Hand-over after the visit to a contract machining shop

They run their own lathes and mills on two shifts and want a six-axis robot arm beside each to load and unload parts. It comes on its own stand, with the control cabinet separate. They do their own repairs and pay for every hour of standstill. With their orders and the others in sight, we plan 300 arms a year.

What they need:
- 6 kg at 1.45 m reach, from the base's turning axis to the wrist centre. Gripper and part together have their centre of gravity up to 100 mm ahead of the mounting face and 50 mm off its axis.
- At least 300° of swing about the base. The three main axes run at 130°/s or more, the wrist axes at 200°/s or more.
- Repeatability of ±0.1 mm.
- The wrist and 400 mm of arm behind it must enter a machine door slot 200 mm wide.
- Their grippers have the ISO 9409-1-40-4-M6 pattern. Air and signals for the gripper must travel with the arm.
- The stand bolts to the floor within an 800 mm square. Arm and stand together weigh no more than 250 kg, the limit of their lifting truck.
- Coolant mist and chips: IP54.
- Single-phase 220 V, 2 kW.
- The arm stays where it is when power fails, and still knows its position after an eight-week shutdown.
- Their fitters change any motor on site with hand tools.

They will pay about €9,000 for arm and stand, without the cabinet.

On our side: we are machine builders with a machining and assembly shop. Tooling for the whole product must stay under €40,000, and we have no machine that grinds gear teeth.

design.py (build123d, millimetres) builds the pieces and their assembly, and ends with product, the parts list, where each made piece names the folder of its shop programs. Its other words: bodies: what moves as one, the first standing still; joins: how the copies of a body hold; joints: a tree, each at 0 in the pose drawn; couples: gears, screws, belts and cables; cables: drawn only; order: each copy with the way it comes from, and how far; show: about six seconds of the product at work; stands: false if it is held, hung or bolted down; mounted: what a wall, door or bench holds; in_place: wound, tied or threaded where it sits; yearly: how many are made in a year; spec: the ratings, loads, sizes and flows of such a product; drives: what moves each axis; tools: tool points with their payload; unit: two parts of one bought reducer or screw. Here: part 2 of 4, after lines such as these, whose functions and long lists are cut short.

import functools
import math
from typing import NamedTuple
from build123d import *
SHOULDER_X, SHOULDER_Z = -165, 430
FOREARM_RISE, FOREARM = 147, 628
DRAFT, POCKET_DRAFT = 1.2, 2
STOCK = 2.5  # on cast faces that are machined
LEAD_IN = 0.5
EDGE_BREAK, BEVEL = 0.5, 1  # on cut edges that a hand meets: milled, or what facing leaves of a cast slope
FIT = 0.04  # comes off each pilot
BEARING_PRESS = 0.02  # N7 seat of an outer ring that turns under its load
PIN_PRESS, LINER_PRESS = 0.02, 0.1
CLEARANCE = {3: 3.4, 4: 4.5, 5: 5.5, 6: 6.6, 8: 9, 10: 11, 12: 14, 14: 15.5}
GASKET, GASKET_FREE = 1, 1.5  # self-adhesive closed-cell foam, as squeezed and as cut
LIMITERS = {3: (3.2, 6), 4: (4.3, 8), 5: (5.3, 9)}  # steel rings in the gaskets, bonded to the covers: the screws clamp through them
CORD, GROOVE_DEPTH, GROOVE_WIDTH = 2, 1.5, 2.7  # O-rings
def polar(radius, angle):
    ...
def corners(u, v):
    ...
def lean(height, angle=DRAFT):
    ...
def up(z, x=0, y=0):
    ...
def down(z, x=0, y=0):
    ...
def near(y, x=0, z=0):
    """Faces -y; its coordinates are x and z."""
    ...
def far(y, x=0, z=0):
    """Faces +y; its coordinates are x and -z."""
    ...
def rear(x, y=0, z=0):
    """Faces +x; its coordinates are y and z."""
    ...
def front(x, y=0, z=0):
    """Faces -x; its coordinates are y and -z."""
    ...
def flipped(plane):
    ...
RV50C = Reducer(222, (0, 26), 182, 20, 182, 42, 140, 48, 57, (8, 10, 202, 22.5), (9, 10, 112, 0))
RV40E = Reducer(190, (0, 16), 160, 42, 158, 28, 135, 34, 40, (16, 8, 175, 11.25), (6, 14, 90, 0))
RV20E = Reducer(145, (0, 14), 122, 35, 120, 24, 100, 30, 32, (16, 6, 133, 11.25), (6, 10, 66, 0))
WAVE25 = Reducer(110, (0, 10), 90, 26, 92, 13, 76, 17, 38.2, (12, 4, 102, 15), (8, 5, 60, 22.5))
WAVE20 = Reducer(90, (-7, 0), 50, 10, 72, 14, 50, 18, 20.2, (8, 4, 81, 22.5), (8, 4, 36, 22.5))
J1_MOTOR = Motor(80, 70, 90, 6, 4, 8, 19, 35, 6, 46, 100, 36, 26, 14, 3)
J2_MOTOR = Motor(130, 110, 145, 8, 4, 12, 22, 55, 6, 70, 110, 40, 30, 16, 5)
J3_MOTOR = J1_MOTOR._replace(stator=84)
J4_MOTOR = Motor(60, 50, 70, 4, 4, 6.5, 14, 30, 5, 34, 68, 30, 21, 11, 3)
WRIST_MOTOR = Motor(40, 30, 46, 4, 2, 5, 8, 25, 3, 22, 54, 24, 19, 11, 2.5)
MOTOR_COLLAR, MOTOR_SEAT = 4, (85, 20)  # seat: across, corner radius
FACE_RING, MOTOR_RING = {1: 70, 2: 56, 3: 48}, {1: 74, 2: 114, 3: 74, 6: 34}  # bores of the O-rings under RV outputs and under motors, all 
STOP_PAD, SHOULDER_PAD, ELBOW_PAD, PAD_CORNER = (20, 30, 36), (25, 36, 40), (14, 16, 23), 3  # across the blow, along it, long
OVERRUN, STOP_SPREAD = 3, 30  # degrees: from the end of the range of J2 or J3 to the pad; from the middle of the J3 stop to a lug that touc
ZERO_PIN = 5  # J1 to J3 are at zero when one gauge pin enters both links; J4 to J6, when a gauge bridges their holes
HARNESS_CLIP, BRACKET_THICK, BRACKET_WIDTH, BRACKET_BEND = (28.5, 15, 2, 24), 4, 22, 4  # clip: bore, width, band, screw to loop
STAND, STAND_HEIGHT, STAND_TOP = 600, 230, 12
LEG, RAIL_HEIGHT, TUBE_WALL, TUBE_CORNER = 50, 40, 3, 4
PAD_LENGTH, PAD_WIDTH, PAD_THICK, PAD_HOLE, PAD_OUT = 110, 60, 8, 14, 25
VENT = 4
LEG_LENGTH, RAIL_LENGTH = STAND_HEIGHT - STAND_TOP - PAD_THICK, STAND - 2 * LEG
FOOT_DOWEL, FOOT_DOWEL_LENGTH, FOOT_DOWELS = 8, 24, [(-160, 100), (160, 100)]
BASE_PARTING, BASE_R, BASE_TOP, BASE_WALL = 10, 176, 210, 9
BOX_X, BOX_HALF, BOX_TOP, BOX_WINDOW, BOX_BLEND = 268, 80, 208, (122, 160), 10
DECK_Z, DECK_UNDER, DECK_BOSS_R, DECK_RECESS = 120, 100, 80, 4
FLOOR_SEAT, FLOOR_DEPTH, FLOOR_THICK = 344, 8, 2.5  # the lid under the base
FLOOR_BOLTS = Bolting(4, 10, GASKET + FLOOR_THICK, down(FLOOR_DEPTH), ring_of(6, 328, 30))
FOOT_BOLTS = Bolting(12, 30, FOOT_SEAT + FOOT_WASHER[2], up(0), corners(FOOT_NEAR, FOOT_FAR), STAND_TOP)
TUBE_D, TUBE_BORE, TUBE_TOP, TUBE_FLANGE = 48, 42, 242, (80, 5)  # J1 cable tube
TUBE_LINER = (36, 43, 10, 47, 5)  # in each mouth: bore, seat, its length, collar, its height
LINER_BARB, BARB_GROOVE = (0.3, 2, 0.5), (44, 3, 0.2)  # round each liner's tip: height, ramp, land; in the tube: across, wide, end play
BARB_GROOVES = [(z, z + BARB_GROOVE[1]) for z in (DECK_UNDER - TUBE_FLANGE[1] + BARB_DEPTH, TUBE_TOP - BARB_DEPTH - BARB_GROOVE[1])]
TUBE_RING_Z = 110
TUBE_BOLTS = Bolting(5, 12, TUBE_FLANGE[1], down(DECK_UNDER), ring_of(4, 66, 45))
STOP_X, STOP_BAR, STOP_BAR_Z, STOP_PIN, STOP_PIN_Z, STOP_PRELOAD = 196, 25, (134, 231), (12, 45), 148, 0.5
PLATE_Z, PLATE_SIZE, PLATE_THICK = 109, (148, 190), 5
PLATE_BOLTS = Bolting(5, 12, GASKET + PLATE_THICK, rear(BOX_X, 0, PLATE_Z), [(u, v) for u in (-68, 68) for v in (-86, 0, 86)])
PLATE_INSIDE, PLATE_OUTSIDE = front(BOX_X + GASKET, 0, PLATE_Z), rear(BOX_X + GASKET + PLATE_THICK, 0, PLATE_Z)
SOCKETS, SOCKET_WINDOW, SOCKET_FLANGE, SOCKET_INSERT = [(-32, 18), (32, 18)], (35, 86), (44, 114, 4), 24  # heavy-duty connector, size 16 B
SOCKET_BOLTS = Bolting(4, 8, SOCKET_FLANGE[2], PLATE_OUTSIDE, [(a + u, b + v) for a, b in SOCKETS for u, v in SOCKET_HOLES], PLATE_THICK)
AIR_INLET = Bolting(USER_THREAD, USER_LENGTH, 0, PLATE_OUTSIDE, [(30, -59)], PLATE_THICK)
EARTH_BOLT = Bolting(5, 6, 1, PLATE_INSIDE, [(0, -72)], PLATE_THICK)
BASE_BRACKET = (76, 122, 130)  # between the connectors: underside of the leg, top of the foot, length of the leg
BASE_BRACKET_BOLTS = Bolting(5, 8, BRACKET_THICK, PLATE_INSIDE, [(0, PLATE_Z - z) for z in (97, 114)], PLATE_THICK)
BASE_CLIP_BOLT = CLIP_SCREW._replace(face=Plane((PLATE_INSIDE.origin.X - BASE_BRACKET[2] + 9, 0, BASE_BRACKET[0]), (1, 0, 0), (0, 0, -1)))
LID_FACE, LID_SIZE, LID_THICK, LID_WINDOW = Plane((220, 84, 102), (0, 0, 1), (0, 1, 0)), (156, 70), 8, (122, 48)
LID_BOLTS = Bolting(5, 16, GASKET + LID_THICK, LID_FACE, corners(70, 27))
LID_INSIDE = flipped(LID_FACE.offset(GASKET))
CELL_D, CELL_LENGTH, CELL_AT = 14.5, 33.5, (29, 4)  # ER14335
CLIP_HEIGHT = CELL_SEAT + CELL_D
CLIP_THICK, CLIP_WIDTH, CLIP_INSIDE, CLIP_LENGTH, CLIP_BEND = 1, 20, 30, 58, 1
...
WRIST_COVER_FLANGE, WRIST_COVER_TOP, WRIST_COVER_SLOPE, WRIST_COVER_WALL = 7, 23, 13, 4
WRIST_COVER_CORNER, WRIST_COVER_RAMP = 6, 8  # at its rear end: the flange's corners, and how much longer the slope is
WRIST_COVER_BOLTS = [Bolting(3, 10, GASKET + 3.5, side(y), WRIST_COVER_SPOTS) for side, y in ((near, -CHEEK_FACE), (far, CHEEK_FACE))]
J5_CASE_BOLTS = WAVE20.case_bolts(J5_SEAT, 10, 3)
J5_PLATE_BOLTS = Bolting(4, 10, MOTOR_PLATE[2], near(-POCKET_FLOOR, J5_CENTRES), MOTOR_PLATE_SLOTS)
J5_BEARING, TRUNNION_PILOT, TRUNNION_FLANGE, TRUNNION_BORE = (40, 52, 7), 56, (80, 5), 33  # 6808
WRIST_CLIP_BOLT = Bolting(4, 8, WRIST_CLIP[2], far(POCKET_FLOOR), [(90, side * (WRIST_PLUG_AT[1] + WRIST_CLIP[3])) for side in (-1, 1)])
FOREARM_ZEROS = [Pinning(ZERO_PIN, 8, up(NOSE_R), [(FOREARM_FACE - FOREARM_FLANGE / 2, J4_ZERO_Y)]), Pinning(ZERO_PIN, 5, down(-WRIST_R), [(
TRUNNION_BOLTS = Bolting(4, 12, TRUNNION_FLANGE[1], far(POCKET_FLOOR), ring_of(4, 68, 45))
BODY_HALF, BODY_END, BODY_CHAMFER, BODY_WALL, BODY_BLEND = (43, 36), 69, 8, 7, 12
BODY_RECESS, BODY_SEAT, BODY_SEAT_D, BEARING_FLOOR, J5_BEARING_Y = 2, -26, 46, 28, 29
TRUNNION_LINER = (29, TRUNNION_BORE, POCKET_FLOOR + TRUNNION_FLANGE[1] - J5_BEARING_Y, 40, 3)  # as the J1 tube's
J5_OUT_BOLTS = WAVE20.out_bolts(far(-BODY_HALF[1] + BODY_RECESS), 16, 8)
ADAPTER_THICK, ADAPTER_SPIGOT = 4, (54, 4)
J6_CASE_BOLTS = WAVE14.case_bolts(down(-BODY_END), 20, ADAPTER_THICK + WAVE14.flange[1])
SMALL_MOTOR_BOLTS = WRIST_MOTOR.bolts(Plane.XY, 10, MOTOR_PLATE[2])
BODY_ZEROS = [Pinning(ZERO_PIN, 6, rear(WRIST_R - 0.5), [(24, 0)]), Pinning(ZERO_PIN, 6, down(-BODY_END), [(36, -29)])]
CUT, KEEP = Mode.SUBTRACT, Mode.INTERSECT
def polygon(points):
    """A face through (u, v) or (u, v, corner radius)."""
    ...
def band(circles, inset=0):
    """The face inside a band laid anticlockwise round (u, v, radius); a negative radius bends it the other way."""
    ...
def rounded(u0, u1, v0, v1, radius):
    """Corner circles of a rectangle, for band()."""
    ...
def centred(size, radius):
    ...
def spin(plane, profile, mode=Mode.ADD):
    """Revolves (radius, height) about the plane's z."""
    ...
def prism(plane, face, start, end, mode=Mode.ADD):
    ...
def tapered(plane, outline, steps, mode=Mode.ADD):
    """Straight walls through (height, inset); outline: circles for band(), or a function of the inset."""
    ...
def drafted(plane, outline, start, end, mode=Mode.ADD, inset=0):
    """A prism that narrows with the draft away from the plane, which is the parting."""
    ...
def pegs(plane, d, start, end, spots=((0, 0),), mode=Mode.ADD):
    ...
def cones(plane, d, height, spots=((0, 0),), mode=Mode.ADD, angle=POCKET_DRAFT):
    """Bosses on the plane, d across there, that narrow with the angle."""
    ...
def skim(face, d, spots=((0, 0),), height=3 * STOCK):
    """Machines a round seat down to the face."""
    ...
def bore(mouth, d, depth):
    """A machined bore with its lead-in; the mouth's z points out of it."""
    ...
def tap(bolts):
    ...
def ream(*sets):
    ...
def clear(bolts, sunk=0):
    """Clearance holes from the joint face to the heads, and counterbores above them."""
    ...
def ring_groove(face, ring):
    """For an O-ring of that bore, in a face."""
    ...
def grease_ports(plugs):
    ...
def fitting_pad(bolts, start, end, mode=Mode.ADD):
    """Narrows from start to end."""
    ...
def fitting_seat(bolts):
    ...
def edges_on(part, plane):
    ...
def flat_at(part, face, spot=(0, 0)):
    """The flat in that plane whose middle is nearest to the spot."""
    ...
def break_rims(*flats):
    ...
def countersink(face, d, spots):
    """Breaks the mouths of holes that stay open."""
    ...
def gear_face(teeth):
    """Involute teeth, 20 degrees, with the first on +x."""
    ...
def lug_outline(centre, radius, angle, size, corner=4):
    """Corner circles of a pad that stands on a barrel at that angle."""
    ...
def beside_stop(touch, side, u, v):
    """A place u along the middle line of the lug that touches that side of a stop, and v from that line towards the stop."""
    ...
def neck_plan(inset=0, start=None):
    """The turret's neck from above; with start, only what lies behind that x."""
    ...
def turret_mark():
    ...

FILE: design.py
def horn_outline():
    """About J2. The outer lip of the first pocket runs on as a shelf over the shoe."""
    wide, deep, _ = HORN_POCKET
    inner, outer, mouth = -wide / 2 - 1, wide / 2 + 3, HORN_LIP - deep
    lips = [(-1, inner, mouth), (-1, outer, -SHOULDER_PAD[1] - 4), (-1, outer, HORN_LIP), (1, outer, mouth), (1, inner, mouth)]
    return [(*beside_stop(J2_TOUCH, side, J2_PAD_R[side] + u, HORN_SEAT[side] + v), HORN_LIP) for side, u, v in lips]


def horn_pocket(side):
    """Corner circles of the cut that makes a pad's pocket, open towards its lug."""
    wide, _, corner = HORN_POCKET
    pocket = rounded(J2_PAD_R[side] - wide / 2, J2_PAD_R[side] + wide / 2, SHOULDER_HUB.lug[0] / 2 - 2, HORN_SEAT[side], corner)
    return [(*beside_stop(J2_TOUCH, side, u, v), r) for u, v, r in pocket][::-side]


def eye_pad(x, y):
    """Runs out from the neck, along the pull."""
    root, length = near(6 - NECK_HALF), EYE_PAD[1] - y - NECK_HALF + 6
    with BuildPart() as pad:
        drafted(root, rounded(x - EYE_PAD[0] / 2, x + EYE_PAD[0] / 2, TURRET_DECK - 8, EYE_HOLES.face.origin.Z + STOCK + 1, 5), 0, length)
        fillet(edges_on(pad, root.offset(length)), 3)
    return pad.part


@functools.cache
def turret_outside():
    end, seat = BARREL_END + STOCK, J1_SEAT.origin.Z - STOCK
    with BuildPart() as turret:
        spin(Plane.XY, [(0, seat - 2), (J1_RING_R, seat), (J1_RING_R, TURRET_UNDER - 3, 6), (TURRET_R, TURRET_UNDER, 3), (TURRET_R, TURRET_DECK, 4), (NECK_HALF - 20, TURRET_DECK + 12), (0, TURRET_DECK + 12)])
        prism(Plane.XY, neck_plan(), TURRET_DECK, NECK_RIDGE + 1)
        fillet([e for e in turret.edges(Select.NEW) if e.center().Z < NECK_TOP - 50], 8)
        drafted(near(0), rounded(-2 * TURRET_R, 2 * TURRET_R, 0, NECK_RIDGE, 10), -TURRET_R - 1, TURRET_R + 1, KEEP)
        drafted(near(0), DROP, -DROP_END, -SHOULDER_SEAM + STOCK)
        spin(far(0, SHOULDER_X, SHOULDER_Z), [(0, 40), (BARREL_R - 2, 40), (BARREL_R - 2 - lean(end - 40), end), (0, end)])
        drafted(near(0), rounded(LUG_X, -TURRET_R + 12, TURRET_UNDER + 1, TURRET_DECK - 1, 3), -LUG_HALF, LUG_HALF)  # meets the J1 stop
        drafted(near(BARREL_END - 2 - J2_MARK[2]), turret_mark(), -J2_MARK[2], 0)
        root = near(DROP_END - 8, SHOULDER_X, SHOULDER_Z)
        drafted(root, horn_outline(), root.origin.Y - HORN_END, 0)
        drafted(root, lug_outline((0, 0), BARREL_R - 2, *HORN_TIE), root.origin.Y - BARREL_END + 2, 0)  # ties the horn to the barrel
        fitting_pad(TURRET_FITTING, -6, STOCK)
        add(eye_pad(*EYE_HOLES.spots[0]))
    return turret.part


@functools.cache
def turret_core():
    """Gear chamber, neck, motor room and reducer room, joined through their bores."""
    seat, wall = J2_SEAT.origin.Y, J2_MOTOR_FACE.origin.Y
    floor, pilot = TURRET_FLOOR, RV50C.back_d / 2 - STOCK
    with BuildPart() as core:
        prism(Plane.XY, neck_plan(TURRET_WALL), floor, NECK_TOP - TURRET_WALL)
        fillet(edges_on(core, up(floor)), 4)
        prism(Plane.XY, neck_plan(TURRET_WALL, HOOD_FRONT), NECK_TOP - 20, NECK_RIDGE)
        drafted(near(0), DROP, -wall + STOCK, -SHOULDER_SEAM + STOCK, inset=TURRET_WALL)
        pegs(up(floor), J1_BEARING[1], -1, J1_BOSS_TOP - floor, mode=CUT)
        pegs(HOOD_BOLTS.face, SCREW_BOSS, floor - NECK_TOP, 2 * STOCK, HOOD_BOLTS.spots, CUT)
        *in_barrel, (u, v) = SHOULDER_BOLTS.spots
        pegs(SHOULDER_BOLTS.face, SCREW_BOSS, SHOULDER_SEAM - wall, STOCK, in_barrel, CUT)
        prism(SHOULDER_BOLTS.face, band([(u, v, SCREW_BOSS / 2), (u, floor - SHOULDER_Z, SCREW_BOSS / 2)]), -20, STOCK, CUT)
        spin(Plane.XY, [(0, J1_SEAT.origin.Z - 2 * STOCK), (pilot, J1_SEAT.origin.Z - 2 * STOCK), (pilot, CHAMBER_TOP, 5), (TUBE_D / 2 + 3, CHAMBER_TOP), (TUBE_D / 2 + 3, J1_BOSS_TOP + 1), (0, J1_BOSS_TOP + 1)])
        pegs(J1_MOTOR_FACE, PINION_ROOM, -STOCK - 1, 44)
        mouth, ring = RV40E.flange_d / 2 + 1 - STOCK, RV40E.back_d / 2 - STOCK
        room, step = BARREL_R - 2 - TURRET_WALL, seat - J2_PILOT_LENGTH
        spin(far(0, SHOULDER_X, SHOULDER_Z), [(0, wall - STOCK - 1), (J2_MOTOR.pilot / 2 - STOCK, wall - STOCK - 1), (J2_MOTOR.pilot / 2 - STOCK, wall + J2_MOTOR_WALL), (room, wall + J2_MOTOR_WALL, 6),
                                              (room, step, 6), (ring, step), (ring, seat + STOCK), (mouth, seat + STOCK), (mouth, BARREL_END + STOCK), (0, BARREL_END + STOCK)])
    return core.part


def motor_seat(face):
    half = MOTOR_SEAT[0] / 2
    prism(flipped(face), band(rounded(-half, half, -half, half, MOTOR_SEAT[1])), 0, STOCK, CUT)


def hood_seat():
    """Swept by a face mill from above."""
    return rounded(HOOD_FRONT - 1, NECK_R + 20, -NECK_HALF - 40, NECK_HALF + 40, 31.5)


def make_turret():
    with BuildPart() as turret:
        add(turret_outside())
        add(turret_core(), mode=CUT)
        # J1: reducer seat, bearing, seal, motor
        skim(J1_SEAT, 2 * J1_RING_R + 4)
        bore(J1_SEAT, J1_PILOT, RV50C.back + 1)
        bore(down(CHAMBER_TOP), J1_BEARING[1] + FIT, J1_SEAL_Z - CHAMBER_TOP)
        bore(down(J1_SEAL_Z), J1_SEAL[1], J1_SEAL[2])
        motor_seat(J1_MOTOR_FACE)
        bore(flipped(J1_MOTOR_FACE), J1_MOTOR.pilot, MOTOR_COLLAR)
        ring_groove(flipped(J1_MOTOR_FACE), MOTOR_RING[1])
        prism(up(NECK_TOP), band(hood_seat()), 0, 2 * STOCK, CUT)
        # J2: reducer seat, stop, motor, cover
        skim(far(BARREL_END, SHOULDER_X, SHOULDER_Z), 2 * BARREL_R)
        for side in (-1, 1):
            prism(near(HORN_FLOOR, SHOULDER_X, SHOULDER_Z), band(horn_pocket(side)), -HORN_END, 0, CUT)
        bore(far(BARREL_END, SHOULDER_X, SHOULDER_Z), RV40E.flange_d + 2, BARREL_END - J2_SEAT.origin.Y)
        bore(J2_SEAT, RV40E.back_d, J2_PILOT_LENGTH + 1)
        skim(flipped(J2_MOTOR_FACE), J2_MOTOR_SPOT)
        bore(flipped(J2_MOTOR_FACE), J2_MOTOR.pilot, J2_MOTOR_WALL)
        ring_groove(flipped(J2_MOTOR_FACE), MOTOR_RING[2])
        prism(near(SHOULDER_SEAM), band(DROP, -4), 0, STOCK + 1, CUT)
        fitting_seat(TURRET_FITTING)
        break_rims(flat_at(turret, TURRET_FITTING.face), flat_at(turret, SHOULDER_BOLTS.face))
        grease_ports(J1_PLUG)
        cones(EYE_HOLES.face, EYE_SEAT, STOCK + 1, EYE_HOLES.spots, CUT, -45)
        countersink(EYE_HOLES.face, EYE_HOLES.size, EYE_HOLES.spots)
        for bolts in (J1_CASE_BOLTS, J1_MOTOR_BOLTS, HOOD_BOLTS, J2_CASE_BOLTS, J2_MOTOR_BOLTS, J2_PLUG, SHOULDER_BOLTS, TURRET_BRACKET_BOLTS, EYE_HOLES):
            tap(bolts)
        ream(TURRET_ZERO, BARREL_ZERO)
    return turret.part


def scallops(bolts, centre, height, wide=SCALLOP):
    """Open flutes in a cover's side, down to the screws' seats."""
    for u, v in bolts.spots:
        way = math.degrees(math.atan2(v - centre(u, v)[1], u - centre(u, v)[0]))
        out = polar(14, way)
        tapered(bolts.face, [(u, v, wide / 2), (u + out[0], v + out[1], wide / 2 + 3)], [(bolts.grip + 2, 0), (height, -lean(height - bolts.grip))], CUT)


def machine_cover(outside, core, bolts):
    add(outside)
    add(core, mode=CUT)
    skim(flipped(bolts.face), 800)
    clear(bolts)
    skim(bolts.face.offset(bolts.grip), SPOT_FACE, bolts.spots, 3)


def cover_bosses(bolts, height, wide=SCALLOP):
    cones(bolts.face.offset(-STOCK), COVER_BOSS + wide - SCALLOP, height, bolts.spots, CUT, -DRAFT)


def shoulder_cover_steps():
    (seam, inset), *more = [(-y, inset) for y, inset in SHOULDER_COVER]
    return [(seam - STOCK, inset - 0.3), *more]


@functools.cache
def shoulder_cover_outside():
    with BuildPart() as cover:
        tapered(near(0), DROP, shoulder_cover_steps())
        fillet(edges_on(cover, near(SHOULDER_COVER[1][0])) + edges_on(cover, near(SHOULDER_COVER[2][0])), 8)
        scallops(SHOULDER_BOLTS.in_cover, lambda u, v: (0, 0) if v > -100 else (u, 0), 90, WIDE_SCALLOP)
    return cover.part


@functools.cache
def shoulder_cover_core():
    (seam, wide), (knee, narrow), (end, flat) = shoulder_cover_steps()
    with BuildPart() as core:
        tapered(near(0), DROP, [(seam, wide + COVER_WALL), (knee - 1, narrow + COVER_WALL), (end - COVER_WALL, flat + 3)])
        cover_bosses(SHOULDER_BOLTS, 90, WIDE_SCALLOP)
    return core.part


def make_shoulder_cover():
    with BuildPart() as cover:
        machine_cover(shoulder_cover_outside(), shoulder_cover_core(), SHOULDER_BOLTS.in_cover)
    return cover.part


def hood_block(inset):
    roof = Plane((0, 0, HOOD_TOP), (0, 1, 0), (polar(1, 90 - HOOD_SLOPE)[0], 0, polar(1, 90 - HOOD_SLOPE)[1])).offset(-inset)
    face = Plane((HOOD_FRONT + inset, 0, NECK_TOP), z_dir=(1, 0, -lean(1)))
    with BuildPart() as block:
        tapered(up(NECK_TOP), lambda more: neck_plan(inset + more), [(-STOCK, 0), (240, lean(240))])
        split(bisect_by=roof, keep=Keep.BOTTOM)
        chamfer(edges_on(block, roof), HOOD_CHAMFER - 0.6 * inset)
        split(bisect_by=face, keep=Keep.TOP)
        eaves = [e for e in block.edges() if all(p.Z > NECK_TOP and roof.to_local_coords(p).Z < -1 for p in (e @ 0, e @ 1))]
        fillet([e for e in eaves if e not in edges_on(block, face)], HOOD_BLEND[0] - inset)
        fillet([e for e in edges_on(block, roof) if e not in edges_on(block, face)], HOOD_BLEND[1])
        fillet([e for e in edges_on(block, face) if e.center().Z > NECK_TOP], HOOD_EDGE - inset)
    return block.part


@functools.cache
def hood_outside():
    with BuildPart() as hood:
        add(hood_block(0))
        scallops(HOOD_BOLTS.in_cover, lambda u, v: (u, 0) if v else (0, 0), 170, WIDE_SCALLOP)
    return hood.part


@functools.cache
def hood_core():
    with BuildPart() as core:
        add(hood_block(COVER_WALL))
        cover_bosses(HOOD_BOLTS, 170, WIDE_SCALLOP)
    return core.part


def make_hood():
    with BuildPart() as hood:
        machine_cover(hood_outside(), hood_core(), HOOD_BOLTS.in_cover)
    return hood.part


def arm_section(x, half, inner, outer, inset=0):
    half, inner, outer = half - inset, inner + inset, outer - inset
    cut, edge = min(ARM_CHAMFER, outer + inset - ARM_PARTING - 6) - 0.6 * inset, ARM_EDGE - inset / 2
    side = [(inner, half - lean(ARM_PARTING - inner, 2), edge), (ARM_PARTING, half), (outer - cut, half - lean(outer - cut - ARM_PARTING, 2), edge), (outer, half - cut, edge)]
    return rear(x) * polygon(side + [(y, -z, *r) for y, z, *r in reversed(side)])


def block_boss():
    (_, low), (_, high) = BLOCK_BOLTS.spots
    return rounded(-24, BLOCK_BAR[0] / 2 + 1 + BEVEL, low - 12, high + 12, 9)


@functools.cache
def upper_arm_outside():
    with BuildPart() as arm:
        loft([arm_section(*row) for row in ARM_ROWS])
        for hub in (SHOULDER_HUB, ELBOW_HUB):
            inner, outer, cut, rim = hub.inner - STOCK, hub.outer + STOCK, hub.chamfer, hub.r - lean(ARM_PARTING - hub.inner - BEVEL, 2)
            spin(far(0, hub.x), [(0, inner), (rim - STOCK - BEVEL, inner), (rim, hub.inner + BEVEL), (hub.r, ARM_PARTING),
                                 (hub.r - 1.5, outer - cut - STOCK, ARM_EDGE), (hub.r - cut - STOCK, outer), (0, outer)])
            cones(far(inner, hub.x), SUMP_D + 1, hub.recess + SUMP_DEPTH - inner, mode=CUT, angle=5)
            top, (wide, long, corner) = ARM_PARTING - hub.inner - 2, hub.lug
            for angle, high in hub.lugs:  # zero marks; at the shoulder they also meet the J2 stop
                drafted(near(ARM_PARTING), lug_outline((hub.x, 0), hub.r, angle, (high, wide), corner), top - long, top)
        root = ARM_PARTING - ELBOW_HUB.inner
        tapered(BLOCK_BOLTS.face, block_boss(), [(-root, 0), (-BEVEL, lean(root)), (STOCK, lean(root) + STOCK + BEVEL)])
        cones(CLAMP_BOLTS.face.offset(-12), CLAMP_BOSS, 12 + STOCK, CLAMP_BOLTS.spots, angle=5)
        for eye in ARM_EYES:
            cones(eye.face.offset(-12), ARM_EYE_BOSS[0], 12 + STOCK, angle=5)
    return arm.part


@functools.cache
def upper_arm_core():
    """The hollow of the box section and of both hubs."""
    with BuildPart() as core:
        loft([arm_section(*row, ARM_WALL) for row in [ARM_CORE_ENDS[0], *ARM_ROWS[1:-1], ARM_CORE_ENDS[1]]])
        for hub in (SHOULDER_HUB, ELBOW_HUB):
            pegs(far(0, hub.x), 2 * hub.r - 14, hub.inner - 1, hub.floor + STOCK, mode=CUT)
            pegs(far(0, hub.x), 2 * hub.r - 14, hub.outer - 12, hub.outer + 1, mode=CUT)
            r, neck = hub.r - ARM_WALL - 2, hub.outer - 12
            spin(far(0, hub.x), [(0, hub.floor + STOCK), (r, hub.floor + STOCK, 5), (r, neck - 8, 4), (r - 8, neck, 4), (hub.mouth / 2, neck), (hub.mouth / 2, hub.outer + STOCK), (0, hub.outer + STOCK)])
            cones(far(hub.floor + STOCK, hub.x), SUMP_D - 1, SUMP_BOSS, mode=CUT, angle=5)
        for eye in ARM_EYES:
            cones(flipped(eye.face), ARM_EYE_BOSS[0], ARM_EYE_BOSS[1], mode=CUT, angle=8)
    return core.part


def make_upper_arm():
    with BuildPart() as arm:
        add(upper_arm_outside())
        add(upper_arm_core(), mode=CUT)
        for joint, hub, reducer, bolts in ((2, SHOULDER_HUB, RV40E, J2_OUT_BOLTS), (3, ELBOW_HUB, RV20E, J3_OUT_BOLTS)):
            skim(near(hub.inner, hub.x), 2 * hub.r + 2)
            bore(near(hub.inner, hub.x), reducer.out_d, hub.recess - hub.inner)
            ring_groove(near(hub.recess, hub.x), FACE_RING[joint])
            skim(far(hub.outer, hub.x), 2 * hub.r)
            spin(far(hub.floor, hub.x), [(SUMP_D / 2, 0), (hub.mouth / 2 - 3, 0), (hub.mouth / 2 - 3, STOCK + 1), (SUMP_D / 2, STOCK + 1)], CUT)
            clear(bolts)
            tap(CAP_BOLTS[hub])
            grease_ports(DRAIN_PLUGS[hub])
        for bolts, d in ((BLOCK_BOLTS, 54), (CLAMP_BOLTS, 20), *((eye, ARM_EYE_BOSS[0]) for eye in ARM_EYES)):
            skim(bolts.face, d, bolts.spots)
            tap(bolts)
        break_rims(*(flat_at(arm, CLAMP_BOLTS.face, spot) for spot in CLAMP_BOLTS.spots))
        for eye in ARM_EYES:
            break_rims(flat_at(arm, eye.face))
            countersink(eye.face, eye.size, eye.spots)
        ream(*ARM_ZEROS)
        for face, spot in ZERO_MOUTHS:
            countersink(face, ZERO_PIN, [spot])
    return arm.part


def housing_outline(x, inset=0):
    """The elbow box at x, round J4."""
    half = HOUSING_HALF[0] + (HOUSING_HALF[1] - HOUSING_HALF[0]) * (x - NOSE_X) / (HOUSING_REAR - NOSE_X) - inset
    high, cut = HOUSING_HIGH - inset, HOUSING_CHAMFER - 0.6 * inset
    top = [(half, high - cut - 1, 6), (half - cut, high - lean(half - cut), 6), (0, high), (cut - half, high - lean(half - cut), 6), (-half, high - cut - 1, 6)]
    return polygon(top + [(-u, -v, *r) for u, v, *r in top])


def elbow_lug(angle):
    return lug_outline((0, 0), ELBOW_R - 1, angle, J3_LUG_SIZE)


def block_way(wall=0):
    r, floor, top = BLOCK_WAY_R, ELBOW_NECK[1], HOUSING_HALF[1] + 1
    spin(far(0), [(0, floor - wall), (r + wall, floor - wall, 4 + wall), (r + wall + lean(top - floor, POCKET_DRAFT), top), (0, top)], CUT)

@functools.cache
def elbow_outside():
    j4, start, end = rear(0, 0, FOREARM_RISE), NOSE_X - STOCK, HOUSING_REAR + STOCK
    under = FOREARM_RISE - HOUSING_HIGH
    with BuildPart() as box:
        loft([j4.offset(x) * housing_outline(x) for x in (start, end)], ruled=True)
        spin(j4, [(0, start), (NOSE_R - 0.5, start), (NOSE_R - 0.5, NOSE_X + 8), (110, NOSE_X + 44), (110, end), (0, end)], KEEP)
        fillet([e for e in box.edges(Select.NEW) if e.center().X > NOSE_X + 9 and e.bounding_box().max.X < 0], NOSE_BLEND)
        block_way()
    with BuildPart() as neck:
        drafted(near(0), [(ELBOW_R - 14, under + 10, 12), (ELBOW_NECK_FRONT + 14, under + 10, 12), (-ELBOW_R + 16, -10, 12), (ELBOW_R - 15, -10, 12)], -ELBOW_NECK[1], -ELBOW_NECK[0])
        fillet(edges_on(neck, near(ELBOW_NECK[0])), NECK_BLEND)
    with BuildPart() as housing:
        add([box.part, neck.part])
        spin(far(0), [(0, ELBOW_SEAM - STOCK), (ELBOW_R - lean(ELBOW_SEAM), ELBOW_SEAM - STOCK), (ELBOW_R, 0), (ELBOW_R - lean(ELBOW_END), ELBOW_END + STOCK), (0, ELBOW_END + STOCK)])
        for x in TOP_PADS:  # for the user's valves
            drafted(near(0), rounded(x - TOP_PAD_SIZE[0] / 2, x + TOP_PAD_SIZE[0] / 2, TOP_PAD_Z - 26, TOP_PAD_Z + STOCK, 2), -TOP_PAD_SIZE[1] / 2, TOP_PAD_SIZE[1] / 2)
        drafted(near(0), rounded(NOSE_X + 10, NOSE_X + 36, TOP_PAD_Z - 26, J4_MARK_Z, 2), -22, 22)  # zero mark
        drafted(near(ELBOW_END - 2 - J3_LUG_LENGTH), elbow_lug(J3_LUGS[0]), -J3_LUG_LENGTH, 0)  # both lugs meet the J3 stop
        drafted(near(0), elbow_lug(J3_LUGS[1]), 2 - ELBOW_END, 0, inset=-1)
        fitting_pad(ELBOW_FITTING, -9, STOCK)
        cones(USER_PORTS.face.offset(-6), USER_BOSS, 6 + STOCK, USER_PORTS.spots)
    return housing.part


@functools.cache
def elbow_core():
    """The box, the cable way in the neck, the J3 motor room and the reducer room."""
    j4, seat, wall = rear(0, 0, FOREARM_RISE), J3_SEAT.origin.Y, J3_MOTOR_FACE.origin.Y
    ring, room, step = RV20E.back_d / 2 - STOCK, ELBOW_R - ELBOW_WALL - 2, seat - J3_PILOT_LENGTH
    mouth, motor = RV20E.flange_d / 2 + 1 - STOCK, J3_MOTOR.pilot / 2 - STOCK
    back, plate = J4_SEAT.origin.X + J4_PILOT_LENGTH, J4_PLATE_BOLTS.face
    with BuildPart() as core:
        loft([j4.offset(x) * housing_outline(x, ELBOW_WALL) for x in (back, HOUSING_REAR + STOCK)], ruled=True)
        spin(j4, [(0, back), (NOSE_R, back), (100, back + 28), (100, HOUSING_REAR + STOCK), (0, HOUSING_REAR + STOCK)], KEEP)
        block_way(ELBOW_WALL)
        spin(j4, [(0, NOSE_X - STOCK), (WAVE25.flange_d / 2 + 1 - STOCK, NOSE_X - STOCK), (WAVE25.flange_d / 2 + 1 - STOCK, J4_SEAT.origin.X - STOCK), (WAVE25.back_d / 2 - STOCK, J4_SEAT.origin.X - STOCK),
                  (WAVE25.back_d / 2 - STOCK, back + 1), (0, back + 1)])
        spin(far(0), [(0, ELBOW_SEAM - STOCK), (room, ELBOW_SEAM - STOCK), (room + 1, wall - STOCK, 4), (motor, wall - STOCK), (motor, wall + J3_MOTOR_WALL), (room - 2, wall + J3_MOTOR_WALL, 5),
                      (room - 2, step, 5), (ring, step), (ring, seat + STOCK), (mouth, seat + STOCK), (mouth, ELBOW_END + STOCK), (0, ELBOW_END + STOCK)])
        floor = FOREARM_RISE - HOUSING_HIGH + 14
        prism(near(0), band(rounded(-70, 72, 10, floor, 12)), 0, -ELBOW_NECK[0] - 12)
        for side in (1, -1):  # pockets between the barrel and the box
            pocket = [(side * 70, floor, 3), (side * 22, floor, 3), (side * 22, 81, 3), (side * 50, 67, 3), (side * 70, 48, 3)]
            prism(near(0), polygon(pocket), ELBOW_WALL + 1 - ELBOW_NECK[1], 1)
        for (u, v), (way, length) in zip(J4_PLATE_BOLTS.spots, ((180, 16), (90, 16), (270, 28))):  # ledges for the J4 motor plate, from the side, the roof and the floor
            prism(plate, band([(u, v, J4_LEDGE / 2 + 1), (u + polar(length, way)[0], v + polar(length, way)[1], J4_LEDGE / 2 + 2)]), -14, -1, CUT)
        pegs(plate, J4_LEDGE, -2, STOCK, J4_PLATE_BOLTS.spots, CUT)
        for side in (1, -1):
            for u, v in REAR_BOLTS.spots[::2]:
                prism(REAR_BOLTS.face, band([(u, side * v, 8), (u * 1.07, side * v * 1.1, 10)]), -20, STOCK, CUT)
        pegs(ELBOW_BOLTS.face, SCREW_BOSS, -20, STOCK, ELBOW_BOLTS.spots, CUT)
        fitting_pad(ELBOW_FITTING, 0, -ELBOW_FITTING.through, CUT)
        pegs(USER_PORTS.face, USER_BOSS, -USER_PORTS.through, 0, USER_PORTS.spots, CUT)
    return core.part


def make_elbow_housing():
    with BuildPart() as housing:
        add(elbow_outside())
        add(elbow_core(), mode=CUT)
        # J3
        skim(far(ELBOW_END), 2 * ELBOW_R + 2)
        bore(far(ELBOW_END), RV20E.flange_d + 2, ELBOW_END - J3_SEAT.origin.Y)
        bore(J3_SEAT, RV20E.back_d, J3_PILOT_LENGTH + 1)
        motor_seat(J3_MOTOR_FACE)
        bore(flipped(J3_MOTOR_FACE), J3_MOTOR.pilot, J3_MOTOR_WALL)
        ring_groove(flipped(J3_MOTOR_FACE), MOTOR_RING[3])
        skim(near(ELBOW_SEAM), 2 * ELBOW_R + 1)
        # J4
        skim(front(NOSE_X, 0, FOREARM_RISE), 2 * NOSE_R + 2)
        bore(front(NOSE_X, 0, FOREARM_RISE), WAVE25.flange_d + 2, J4_SEAT.origin.X - NOSE_X)
        bore(J4_SEAT, WAVE25.back_d, J4_PILOT_LENGTH + 1)
        skim(J4_PLATE_BOLTS.face, J4_LEDGE + 1, J4_PLATE_BOLTS.spots, STOCK)
        skim(REAR_BOLTS.face, 240)
        skim(up(TOP_PAD_Z), 240)
        fitting_seat(ELBOW_FITTING)
        skim(USER_PORTS.face, USER_BOSS + 2, USER_PORTS.spots)
        faces = (far(ELBOW_END), near(ELBOW_SEAM), front(NOSE_X, 0, FOREARM_RISE), REAR_BOLTS.face, ELBOW_FITTING.face, *(up(TOP_PAD_Z, x) for x in TOP_PADS))
        break_rims(*(flat_at(housing, face) for face in faces), *(flat_at(housing, USER_PORTS.face, spot) for spot in USER_PORTS.spots))
        grease_ports(J3_PLUG)
        for bolts in (J3_CASE_BOLTS, J3_MOTOR_BOLTS, ELBOW_BOLTS, J4_CASE_BOLTS, J4_PLATE_BOLTS, REAR_BOLTS, TOP_PAD_HOLES, USER_PORTS):
            tap(bolts)
        countersink(TOP_PAD_HOLES.face, TOP_PAD_HOLES.size, TOP_PAD_HOLES.spots)
        ream(*ELBOW_ZEROS)
    return housing.part


@functools.cache
def elbow_cover_outside():
    (seam, wide), (knee, narrow), (end, flat) = ELBOW_COVER
    with BuildPart() as cover:
        spin(near(0), [(0, -seam - STOCK), (wide, -seam - STOCK), (narrow, -knee, 8), (flat, -end, 4), (0, -end)])
        scallops(ELBOW_BOLTS.in_cover, lambda u, v: (0, 0), 90)
    return cover.part


@functools.cache
def elbow_cover_core():
    (seam, wide), (knee, narrow), (end, flat) = ELBOW_COVER
    with BuildPart() as core:
        spin(near(0), [(0, -seam - STOCK), (wide - COVER_WALL, -seam - STOCK), (narrow - COVER_WALL, -knee - 2, 4), (flat - 2, -end - COVER_WALL, 4), (0, -end - COVER_WALL)])
        cover_bosses(ELBOW_BOLTS, 90)
    return core.part


def make_elbow_cover():
    with BuildPart() as cover:
        machine_cover(elbow_cover_outside(), elbow_cover_core(), ELBOW_BOLTS.in_cover)
    return cover.part


def cheek_outline(half=CHEEK_HALF, r=WRIST_R, end=CHEEK_END, corner=20, waist=25):
    """A keyhole: round about J5, and straight back to the motor."""
    x = math.sqrt((r + waist) ** 2 - (half + waist) ** 2) + 6
    return [(0, 0, r), (x, -half - waist, -waist), (end - corner, corner - half, corner), (end - corner, half - corner, corner), (x, half + waist, -waist)]


def fork_windows():
    """Through the pockets' floors: for the J5 motor, and for the J6 cables."""
    return rounded(J5_CENTRES - 24, J5_CENTRES + 36, -24, 24, 6), rounded(J5_CENTRES - 24, CHEEK_END - 14, -24, 24, 10)


@functools.cache
def forearm_outside():
    face, flange, side = FOREARM_FACE + STOCK, FOREARM_FACE - FOREARM_FLANGE - 2, CHEEK_FACE + STOCK
    with BuildPart() as cheeks:
        prism(near(0), band(cheek_outline(end=CHEEK_END + 60)), -side - 2, side + 2)
        plan = [(CHEEK_END - 6, side - 11, 12), (-WRIST_R - 20, side - 11, 12), (-WRIST_R - 20, 11 - side, 12), (CHEEK_END - 6, 11 - side, 12), (CHEEK_END + 40, -28, 12), (CHEEK_END + 40, 28, 12)]
        drafted(Plane.XY, plan, -WRIST_R - 2, WRIST_R + 2, KEEP)
    with BuildPart() as ring:
        pegs(rear(0), 2 * NOSE_R, flange - 2, face + 2)
        for end, finished in ((flange - 2, FOREARM_FACE - FOREARM_FLANGE), (face + 2, FOREARM_FACE)):
            chamfer(edges_on(ring, rear(end)), abs(end - finished) + BEVEL)
        drafted(Plane.XY, rounded(flange - 1, face + 1, -NOSE_R - 5, NOSE_R + 5, 2), -NOSE_R - 1, NOSE_R + 1, KEEP)
    with BuildPart() as forearm:
        spin(rear(0), [(0, FORK_CROTCH - 10), (CHEEK_HALF - 3, FORK_CROTCH - 10), (CHEEK_HALF + 2, 140, 200), (BULGE_R + 1, BULGE_X, 50), (BULGE_R - 4, BULGE_END - 8, 10), (TUBE_R, BULGE_END, 10),
                       (TUBE_R, flange - 6, 3), (FOREARM_SEAT_R + 2, flange + 1), (0, flange + 1)])
        add([cheeks.part, ring.part])
        gap = rounded(-WRIST_R - 20, FORK_CROTCH, -FORK_GAP, FORK_GAP, 6)
        tapered(Plane.XY, gap, [(-WRIST_R - 4, -lean(WRIST_R + 4)), (0, 0), (WRIST_R + 4, -lean(WRIST_R + 4))], CUT)
        for half in (up(0), down(0)):
            cones(half, 2 * SCOOP_R, BULGE_R, [(SCOOP_X, flank * (SCOOP_FLOOR + SCOOP_R)) for flank in (-1, 1)], CUT, -DRAFT)
    return forearm.part


@functools.cache
def forearm_core():
    """The tube's bore, the motor room and its windows."""
    inner = TUBE_R - FOREARM_WALL - 1
    with BuildPart() as core:
        spin(rear(0), [(0, CHEEK_END - 30), (inner, CHEEK_END - 30), (inner, CHEEK_END - 5), (BULGE_R - FOREARM_WALL - 1, BULGE_X, 10), (inner, BULGE_END - 5, 15),
                       (inner, FOREARM_FACE + 2 * STOCK), (0, FOREARM_FACE + 2 * STOCK)])
        prism(near(0), band(rounded(FORK_CROTCH + FOREARM_WALL + 1, CHEEK_END + 20, FOREARM_WALL - CHEEK_HALF, CHEEK_HALF - FOREARM_WALL, 10)), -POCKET_FLOOR + 11, POCKET_FLOOR - 11)
        for face, window, d in zip((near(0), far(0)), fork_windows(), (WAVE20.nose_d, TRUNNION_PILOT)):
            prism(face, band(window), 30, CHEEK_FACE + 2 * STOCK)
            pegs(face, d - 2 * STOCK, FORK_GAP - 1, CHEEK_FACE + 2 * STOCK)
            prism(face, band(cheek_outline(), CHEEK_RIM + STOCK), POCKET_FLOOR + STOCK, CHEEK_FACE + 2 * STOCK)
    return core.part


def make_forearm():
    with BuildPart() as forearm:
        add(forearm_outside())
        add(forearm_core(), mode=CUT)
        for side, d, covers in zip((near(0), far(0)), (WAVE20.nose_d, TRUNNION_PILOT), WRIST_COVER_BOLTS):
            skim(side.offset(CHEEK_FACE), 520)
            chamfer([e for e in flat_at(forearm, side.offset(CHEEK_FACE)).outer_wire().edges() if e.center().X < CHEEK_END], EDGE_BREAK)
            prism(side, band(cheek_outline(), CHEEK_RIM), POCKET_FLOOR, CHEEK_FACE, CUT)
            bore(side.offset(POCKET_FLOOR), d, POCKET_FLOOR - FORK_GAP + 1)
            tap(covers)
        skim(rear(FOREARM_FACE), 2 * NOSE_R + 4)
        bore(rear(FOREARM_FACE), J4_SPIGOT[0], J4_SPIGOT[1] + 1)
        clear(FOREARM_BOLTS)
        spin(FOREARM_BOLTS.face.offset(FOREARM_FLANGE), [(FOREARM_SEAT_R, 0), (NOSE_R + 1, 0), (NOSE_R + 1, STOCK + 1), (FOREARM_SEAT_R, STOCK + 1)], CUT)  # seat of the screw heads
        for bolts in (J5_CASE_BOLTS, J5_PLATE_BOLTS, TRUNNION_BOLTS, WRIST_CLIP_BOLT):
            tap(bolts)
        ream(*FOREARM_ZEROS)
    return forearm.part


def crown_outline(shorter=0):
    return cheek_outline(CHEEK_HALF - 12, WRIST_R - 10.5, CHEEK_END - 11 - shorter, 20, 14)


def crown_section(inset):
    return band(crown_outline(WRIST_COVER_RAMP * inset / WRIST_COVER_SLOPE), inset)


@functools.cache
def wrist_cover_outside():
    """z = 0 is the gasket face."""
    with BuildPart() as cover:
        drafted(up(-STOCK), cheek_outline(corner=WRIST_COVER_CORNER), 0, WRIST_COVER_FLANGE + STOCK)
        fillet(edges_on(cover, up(WRIST_COVER_FLANGE)), 1.5)
        tapered(Plane.XY, crown_section, [(WRIST_COVER_FLANGE, 0), (WRIST_COVER_TOP, WRIST_COVER_SLOPE)])
        fillet(edges_on(cover, up(WRIST_COVER_TOP)), 8)
        fillet(cover.faces().filter_by(Plane.XY).sort_by(Axis.Z)[1].inner_wires()[0].edges(), 3)
    return cover.part


@functools.cache
def wrist_cover_core():
    ceiling = WRIST_COVER_TOP - WRIST_COVER_WALL
    with BuildPart() as core:
        tapered(Plane.XY, crown_section, [(-STOCK, 2), (WRIST_COVER_FLANGE - 3, 3), (ceiling, WRIST_COVER_SLOPE + 2.5)])
        fillet(edges_on(core, up(ceiling)), 4)
    return core.part


WRIST_COVER_HOLES = WRIST_COVER_BOLTS[0].in_cover._replace(face=Plane.XY)


def make_wrist_cover():
    with BuildPart() as cover:
        add(wrist_cover_outside())
        add(wrist_cover_core(), mode=CUT)
        skim(down(0), 520)
        clear(WRIST_COVER_HOLES, 8)
    return cover.part


@functools.cache
def wrist_body_outside():
    x, y, low = BODY_HALF[0] + 0.5, BODY_HALF[1] + STOCK, -BODY_END - STOCK
    with BuildPart() as body:
        column = lambda inset: polygon([(inset - x, low + inset), (x - inset, low + inset), (x - inset, BODY_END - BODY_CHAMFER - inset, 4), (x - BODY_CHAMFER - inset, BODY_END - inset, 4),
                                        (BODY_CHAMFER - x + inset, BODY_END - inset, 4), (inset - x, BODY_END - BODY_CHAMFER - inset, 4)])
        drafted(near(0), column, -y, y)
        half = [(y, low), (y, BODY_END - BODY_CHAMFER - STOCK), (BODY_HALF[1] - BODY_CHAMFER - 1, BODY_END + 1)]
        prism(rear(0), polygon(half + [(-u, v) for u, v in reversed(half)]), -x - 1, x + 1, KEEP)
        spin(near(0), [(0, -y), (WRIST_R - 0.5 - lean(y), -y), (WRIST_R - 0.5, 0), (WRIST_R - 0.5 - lean(y), y), (0, y)])
        fillet([e for e in body.edges(Select.NEW) if e.bounding_box().size.Y > y / 2 and abs(e.center().Z) > 1], BODY_BLEND)
    return body.part


@functools.cache
def wrist_body_core():
    """The room for the J6 motor."""
    with BuildPart() as core:
        prism(near(0), band(rounded(BODY_WALL - BODY_HALF[0], BODY_HALF[0] - BODY_WALL, 16 - BODY_END, BODY_END - BODY_WALL, 10)), -26, -BODY_SEAT - 1.5)
        pegs(Plane.XY, ADAPTER_SPIGOT[0] - 2 * STOCK - 1, -BODY_END - STOCK, 20 - BODY_END)
        pegs(far(0), BODY_SEAT_D - 2, 20, BODY_HALF[1] + STOCK)
    return core.part


def make_wrist_body():
    with BuildPart() as body:
        add(wrist_body_outside())
        add(wrist_body_core(), mode=CUT)
        for side in (near(0), far(0)):
            skim(side.offset(BODY_HALF[1]), 3 * BODY_END)
        bore(near(-BODY_HALF[1]), WAVE20.out_d, BODY_RECESS)
        clear(J5_OUT_BOLTS)
        bore(far(BODY_HALF[1]), J5_BEARING[1] - BEARING_PRESS, BODY_HALF[1] - BEARING_FLOOR)
        pegs(far(0), J5_BEARING[1] - 4, 25, BEARING_FLOOR, mode=CUT)
        skim(far(BODY_SEAT), BODY_SEAT_D)
        skim(down(-BODY_END), 130)
        bore(down(-BODY_END), ADAPTER_SPIGOT[0], 17)
        tap(J6_CASE_BOLTS)
        ream(*BODY_ZEROS)
    return body.part


# ==== Stand
def stand_outline():
    return band(centred((STAND, STAND), TUBE_CORNER))


def make_stand_top():
    with BuildPart() as top:
        prism(Plane.XY, stand_outline(), -STAND_TOP, 0)
        break_rims(*top.faces().filter_by(Plane.XY))
        tap(FOOT_BOLTS)
        pegs(Plane.XY, FOOT_DOWEL - PIN_PRESS, -STAND_TOP, 0, FOOT_DOWELS, CUT)
        for d, spots in ((FOOT_BOLTS.size, FOOT_BOLTS.spots), (FOOT_DOWEL, FOOT_DOWELS)):
            countersink(down(-STAND_TOP), d, [(x, -y) for x, y in spots])
    return top.part


def stand_tube(high, length):
    with BuildPart() as tube:
        with BuildSketch():
            RectangleRounded(LEG, high, TUBE_CORNER)
            RectangleRounded(LEG - 2 * TUBE_WALL, high - 2 * TUBE_WALL, TUBE_CORNER - TUBE_WALL, mode=CUT)
        extrude(amount=length / 2, both=True)
        pegs(rear(LEG / 2), VENT, -TUBE_WALL, 0, mode=CUT)  # vent for welding
    return tube.part


def make_stand_leg():
    return stand_tube(LEG, LEG_LENGTH)


def make_stand_rail():
    return stand_tube(RAIL_HEIGHT, RAIL_LENGTH)


def make_foot_pad():
    with BuildPart() as pad:
        with BuildSketch():
            RectangleRounded(PAD_WIDTH, PAD_LENGTH, 3)
            with Locations((0, PAD_OUT + 3)):
                Circle(PAD_HOLE / 2, mode=CUT)  # for a floor anchor
        extrude(amount=PAD_THICK)
    return pad.part


# ==== Sheet pieces
def plate_outline():
    return centred(PLATE_SIZE, 6)


def make_connector_plate():
    with BuildPart() as plate:
        prism(PLATE_OUTSIDE, band(plate_outline()), -PLATE_THICK, 0)
        wide, high = (size / 2 for size in SOCKET_WINDOW)
        for u, v in SOCKETS:
            prism(PLATE_OUTSIDE, band(rounded(u - wide, u + wide, v - high, v + high, 2)), -PLATE_THICK, 0, CUT)
        clear(PLATE_BOLTS)
        for bolts in (SOCKET_BOLTS, AIR_INLET, EARTH_BOLT, BASE_BRACKET_BOLTS):
            tap(bolts)
    return plate.part


def make_battery_lid():
    with BuildPart() as lid:
        prism(LID_INSIDE, band(centred(LID_SIZE, 6)), -LID_THICK, 0)
        clear(LID_BOLTS)
        tap(CLIP_BOLTS)
        tap(BOARD_BOLTS)
    return lid.part


def limiter_holes(bolts):
    pegs(bolts.face, LIMITERS[bolts.size][1], 0, GASKET_FREE, bolts.spots, CUT)


def make_plate_gasket():
    with BuildPart() as gasket:
        prism(PLATE_BOLTS.face, band(plate_outline()), 0, GASKET_FREE)
        prism(PLATE_BOLTS.face, band(centred(BOX_WINDOW, 10)), 0, GASKET_FREE, CUT)
        limiter_holes(PLATE_BOLTS)
    return gasket.part


def make_battery_gasket():
    with BuildPart() as gasket:
        prism(LID_FACE, band(centred(LID_SIZE, 6)), 0, GASKET_FREE)
        prism(LID_FACE, band(centred(LID_WINDOW, 6)), 0, GASKET_FREE, CUT)
        limiter_holes(LID_BOLTS)
    return gasket.part


def make_wrist_gasket():
    with BuildPart() as gasket:
        prism(Plane.XY, band(cheek_outline(corner=WRIST_COVER_CORNER), 0.2), 0, GASKET_FREE)
        prism(Plane.XY, band(cheek_outline(), CHEEK_RIM), 0, GASKET_FREE, CUT)
        limiter_holes(WRIST_COVER_HOLES)
    return gasket.part


def cover_gasket(bolts, outside, inside):
    """A rim with an ear at each screw."""
    with BuildPart() as gasket:
        with BuildSketch():
            add(inside)
            with Locations(*bolts.spots):
                Circle(COVER_BOSS / 2, mode=CUT)
        window = extrude(amount=GASKET_FREE, mode=Mode.PRIVATE)
        prism(Plane.XY, outside, 0, GASKET_FREE)
        add(window, mode=CUT)
        limiter_holes(bolts._replace(face=Plane.XY))
    return gasket.part


def make_floor_gasket():
    return cover_gasket(FLOOR_BOLTS, Face(Wire.make_circle(FLOOR_SEAT / 2 - 0.5)), Face(Wire.make_circle(BASE_R - BASE_WALL - 3)))


def make_hood_gasket():
    return cover_gasket(HOOD_BOLTS, neck_plan(0.2, HOOD_FRONT), neck_plan(TURRET_WALL, HOOD_FRONT))


def make_shoulder_gasket():
    about_j2 = [(x - SHOULDER_X, z - SHOULDER_Z, r) for x, z, r in DROP]
    return cover_gasket(SHOULDER_BOLTS, band(about_j2, SHOULDER_COVER[0][1]), band(about_j2, TURRET_WALL))


def make_elbow_gasket():
    r = ELBOW_COVER[0][1]
    return cover_gasket(ELBOW_BOLTS, Face(Wire.make_circle(r)), Face(Wire.make_circle(r - ELBOW_WALL)))


def make_rear_gasket():
    return cover_gasket(REAR_BOLTS, housing_outline(HOUSING_REAR, 0.2), housing_outline(HOUSING_REAR, ELBOW_WALL))


def make_base_floor():
    with BuildPart() as floor:
        pegs(Plane.XY, FLOOR_SEAT - 1, 0, FLOOR_THICK)
        clear(FLOOR_BOLTS.in_cover._replace(face=Plane.XY))
    return floor.part


def make_battery_clip():
    """A hat section that presses both cells into their pad."""
    t, r, inner, end = CLIP_THICK, CLIP_BEND, CLIP_INSIDE / 2, CLIP_LENGTH / 2
    under = [(end, 0), (inner, 0, r + t), (inner, CLIP_HEIGHT, r)]
    over = [(inner + t, CLIP_HEIGHT + t, r + t), (inner + t, t, r), (end, t)]
    mirrored = lambda points: [(-u, v, *more) for u, v, *more in reversed(points)]
    with BuildPart() as clip:
        prism(near(0), polygon(under + mirrored(under) + mirrored(over) + over), -CLIP_WIDTH / 2, CLIP_WIDTH / 2)
        clear(CLIP_BOLTS._replace(face=Plane.XY, spots=[(u - CELL_AT[0], 0) for u, _ in CLIP_BOLTS.spots]))
    return clip.part


def bracket_section(heel, toe, tip):
    """A bent angle with its outer corner at the heel; toe: the u where one leg ends; tip: the v where the other ends."""
    (u, v), du, dv = heel, math.copysign(BRACKET_THICK, toe - heel[0]), math.copysign(BRACKET_THICK, tip - heel[1])
    return polygon([(u, v, BRACKET_BEND + BRACKET_THICK), (toe, v), (toe, v + dv), (u + du, v + dv, BRACKET_BEND), (u + du, tip), (u, tip)])


def make_base_bracket():
    """Holds the harness to the connector plate, so that both come out together."""
    x, (under, top, length) = PLATE_INSIDE.origin.X, BASE_BRACKET
    with BuildPart() as bracket:
        prism(near(0), bracket_section((x, under), x - length, top), -BRACKET_WIDTH / 2, BRACKET_WIDTH / 2)
        clear(BASE_BRACKET_BOLTS)
        tap(BASE_CLIP_BOLT)
    return bracket.part


def panel_outline(start):
    """The bracket's top from above, from that x on."""
    (_, (side, _), _), (x, y), notch = TURRET_BRACKET, PANEL_END, TURRET_CLIP_BOLT.face.origin + (2 * BRACKET_BEND + 2, 8)
    return [(start, side), (x, side, PANEL_CORNER), (x, y, PANEL_CORNER), (notch.X, y, 3), (notch.X, notch.Y, 3), (start, notch.Y)]


def make_turret_bracket():
    """Holds the base harness to the turret, in the middle of the J1 tube, and carries its sockets under the hood."""
    (x, screw, _), (toe, (start, side), low), t, r = TURRET_CLIP_BOLT.face.origin, TURRET_BRACKET, BRACKET_THICK, BRACKET_BEND
    section = [(toe, TURRET_FLOOR), (x, TURRET_FLOOR, r + t), (x, PANEL_Z - t, r), (x + r + 1, PANEL_Z - t), (x + r + 1, PANEL_Z), (x - t, PANEL_Z, r + t), (x - t, TURRET_FLOOR + t, r), (toe, TURRET_FLOOR + t)]
    with BuildPart() as bracket:
        prism(near(0), polygon(section), -screw - 8, -start)
        prism(rear(0), polygon([(side, TURRET_FLOOR - 1), (0, TURRET_FLOOR - 1), (0, low), (side, low, 3)]), toe - 1, x + 1, CUT)
        prism(up(PANEL_Z), polygon(panel_outline(x + r + 1)), -t, 0)
        for line, kind in COUPLED.items():
            pegs(up(PANEL_Z), COUPLINGS[kind][0], -t, 0, [PANEL[line]], CUT)
        clear(TURRET_BRACKET_BOLTS)
        tap(TURRET_CLIP_BOLT)
        tap(PANEL_UNION)
    return bracket.part


def make_battery_board():
    with BuildPart() as board:
        with BuildSketch():
            Rectangle(*BOARD[:2])
            with Locations(*BOARD_HOLES):
                Circle(SPACER[0] / 2, mode=CUT)
        extrude(amount=BOARD[2])
    return board.part


def hub_cap(hub):
    with BuildPart() as cap:
        pegs(Plane.XY, hub.mouth + 2 * CAP_RIM - 2, 0, CAP_THICK)
        clear(CAP_BOLTS[hub]._replace(face=Plane.XY))
    return cap.part


def make_shoulder_cap():
    return hub_cap(SHOULDER_HUB)


def make_elbow_cap():
    return hub_cap(ELBOW_HUB)


# ==== Milled pieces
def make_rear_cover():
    with BuildPart() as cover:
        prism(Plane.XY, housing_outline(HOUSING_REAR), 0, REAR_COVER_THICK)
        chamfer(edges_on(cover, up(REAR_COVER_THICK)), REAR_CHAMFER)
        clear(REAR_BOLTS.in_cover._replace(face=Plane.XY), REAR_COVER_THICK)
    return cover.part


def motor_plate_outline():
    with BuildSketch() as sketch:
        RectangleRounded(*MOTOR_PLATE[:2], 4)
        with Locations([(v, u) for u, v in MOTOR_PLATE_SLOTS]):
            SlotCenterToCenter(SLOT_TRAVEL, CLEARANCE[4], rotation=90, mode=CUT)
    return sketch.face()

def make_motor_plate():
    """Slides on its slots to tension a belt."""
    with BuildPart() as plate:
        prism(Plane.XY, motor_plate_outline(), 0, MOTOR_PLATE[2])
        bore(down(0), WRIST_MOTOR.pilot, MOTOR_PLATE[2])
        tap(SMALL_MOTOR_BOLTS)
    return plate.part


def j4_plate_outline():
    with BuildSketch() as sketch:
        add(polygon(J4_PLATE_OUTLINE))
        with Locations(J4_PLATE_SLOTS):
            SlotCenterToCenter(SLOT_TRAVEL, CLEARANCE[4], mode=CUT)
    return sketch.face()


def make_j4_motor_plate():
    """Slides down on its slots to tension the belt."""
    with BuildPart() as plate:
        prism(Plane.XY, j4_plate_outline(), 0, J4_PLATE_THICK)
        bore(down(0), J4_MOTOR.pilot, J4_PLATE_THICK)
        tap(J4_MOTOR_BOLTS)
    return plate.part


# ==== Sawn pieces of the end stops
def stop_pad(sizes):
    across, along, long = sizes
    with BuildPart() as pad:
        with BuildSketch():
            RectangleRounded(across, along, PAD_CORNER)
        extrude(amount=long / 2, both=True)
    return pad.part


def make_stop_pad():
    return stop_pad(STOP_PAD)


def make_shoulder_stop_pad():
    return stop_pad(SHOULDER_PAD)


def make_elbow_stop_pad():
    return stop_pad(ELBOW_PAD)


def make_stop_shoe():
    """Spreads the low lug's blow over the whole pad; x points away from J2, and y at the pad. Its bevel clears the hub."""
    half, thick = SHOULDER_PAD[0] / 2, SHOE_THICK / 2
    with BuildPart() as shoe:
        prism(Plane.XY, polygon([(half, thick), (-half, thick), (lean(SHOE_THICK, SHOE_BEVEL) - half, -thick), (half, -thick)]), -SHOULDER_PAD[2] / 2, SHOULDER_PAD[2] / 2)
    return shoe.part


STOP_BAR_LENGTH, STOP_BAR_HOLE = STOP_BAR_Z[1] - STOP_BAR_Z[0], (STOP_PIN[0] + 0.1, STOP_PIN_Z - sum(STOP_BAR_Z) / 2)


def make_stop_bar():
    with BuildPart() as bar:
        with BuildSketch():
            RectangleRounded(STOP_BAR, STOP_BAR, 1)
        extrude(amount=STOP_BAR_LENGTH / 2, both=True)
        pegs(rear(0), STOP_BAR_HOLE[0], -STOP_BAR, STOP_BAR, [(0, STOP_BAR_HOLE[1])], CUT)
    return bar.part


def make_stop_block():
    """Its mitred ends carry the J3 pads; x points away from J3."""
    half, mitre = BLOCK_BAR[0] / 2, lean(BLOCK_BAR[0] / 2, STOP_SPREAD)
    with BuildPart() as block:
        prism(Plane.XY, polygon([(u * half, v * (BLOCK_LENGTH / 2 + u * mitre)) for u, v in corners(1, 1)]), 0, BLOCK_BAR[1])
        clear(BLOCK_HOLES)
    return block.part


# ==== Turned pieces. A profile is (radius, height), with a third size where a corner is rounded.
def liner_profile(sizes, nose):
    """z = 0 is under the collar; nose: the radius of the inner mouth."""
    hole, seat, length, collar, high = sizes
    r = (seat + LINER_PRESS) / 2
    return [(hole / 2, -length, nose), (r - 0.3, -length), (r, 1 - length), (r, 0), (collar / 2, 0), (collar / 2, high), (hole / 2, high, high)]


TUBE_LINER_PROFILE, TRUNNION_LINER_PROFILE = liner_profile(TUBE_LINER, 2), liner_profile(TRUNNION_LINER, 1.5)


def barb_profile():
    (high, ramp, land), (tip, low), (seat, _) = LINER_BARB, *TUBE_LINER_PROFILE[1:3]
    return [(tip, low), (seat + high, low + ramp), (seat + high, low + ramp + land), (tip, low + ramp + land)]


def make_tube_liner():
    """Keeps the harness off the steel; its barb snaps into a groove of the tube."""
    with BuildPart() as liner:
        spin(Plane.XY, TUBE_LINER_PROFILE)
        spin(Plane.XY, barb_profile())
    return liner.part


def make_trunnion_liner():
    with BuildPart() as liner:
        spin(Plane.XY, TRUNNION_LINER_PROFILE)
    return liner.part


def cable_tube_profile():
    r, inner, low, groove = (TUBE_D - FIT) / 2, TUBE_BORE / 2, DECK_UNDER - TUBE_FLANGE[1], TUBE_D / 2 - GROOVE_DEPTH
    a, b = TUBE_RING_Z - GROOVE_WIDTH / 2, TUBE_RING_Z + GROOVE_WIDTH / 2
    seat, deep = TUBE_LINER[1] / 2, TUBE_LINER[2] + 1
    return [(seat + LEAD_IN, low), (TUBE_FLANGE[0] / 2, low), (TUBE_FLANGE[0] / 2, DECK_UNDER), (r, DECK_UNDER), (r, a), (groove, a), (groove, b), (r, b),
            (r, TUBE_TOP - 2), (r - 0.8, TUBE_TOP), (seat + LEAD_IN, TUBE_TOP), (seat, TUBE_TOP - LEAD_IN), (seat, TUBE_TOP - deep), (inner, TUBE_TOP - deep - 1),
            (inner, low + deep + 1), (seat, low + deep), (seat, low + LEAD_IN)]


def make_cable_tube():
    with BuildPart() as tube:
        spin(Plane.XY, cable_tube_profile())
        for low, high in BARB_GROOVES:
            pegs(Plane.XY, BARB_GROOVE[0], low, high, mode=CUT)
        clear(TUBE_BOLTS)
    return tube.part


def gear_blank(teeth, bore_d, hub_d, start, rim, end):
    """Teeth from start to rim, and a hub on to end."""
    way, r, tip = math.copysign(LEAD_IN, end - start), bore_d / 2, MODULE * (teeth + 2) / 2
    return [(r + LEAD_IN, start), (tip, start), (tip, rim), (hub_d / 2, rim), (hub_d / 2, end), (r + LEAD_IN, end), (r, end - way), (r, start + way)]


WHEEL_BLANK = gear_blank(WHEEL_TEETH, J1_BEARING[0] + FIT, WHEEL_HUB[0], WHEEL_Z, WHEEL_Z + WHEEL_WIDTH, WHEEL_Z + WHEEL_HUB[1])
PINION_END = MOTOR_COLLAR + PINION_LENGTH
PINION_BLANK = gear_blank(PINION_TEETH, J1_MOTOR.shaft, PINION_HUB, PINION_END, PINION_END - PINION_WIDTH, MOTOR_COLLAR)


def make_j1_wheel():
    with BuildPart() as wheel:
        spin(Plane.XY, [(r + (r > 60), z) for r, z in WHEEL_BLANK])
        clear(WHEEL_BOLTS, WHEEL_WIDTH)
        prism(Plane.XY, gear_face(WHEEL_TEETH), WHEEL_Z - 1, CHAMBER_TOP + 1, KEEP)
    return wheel.part
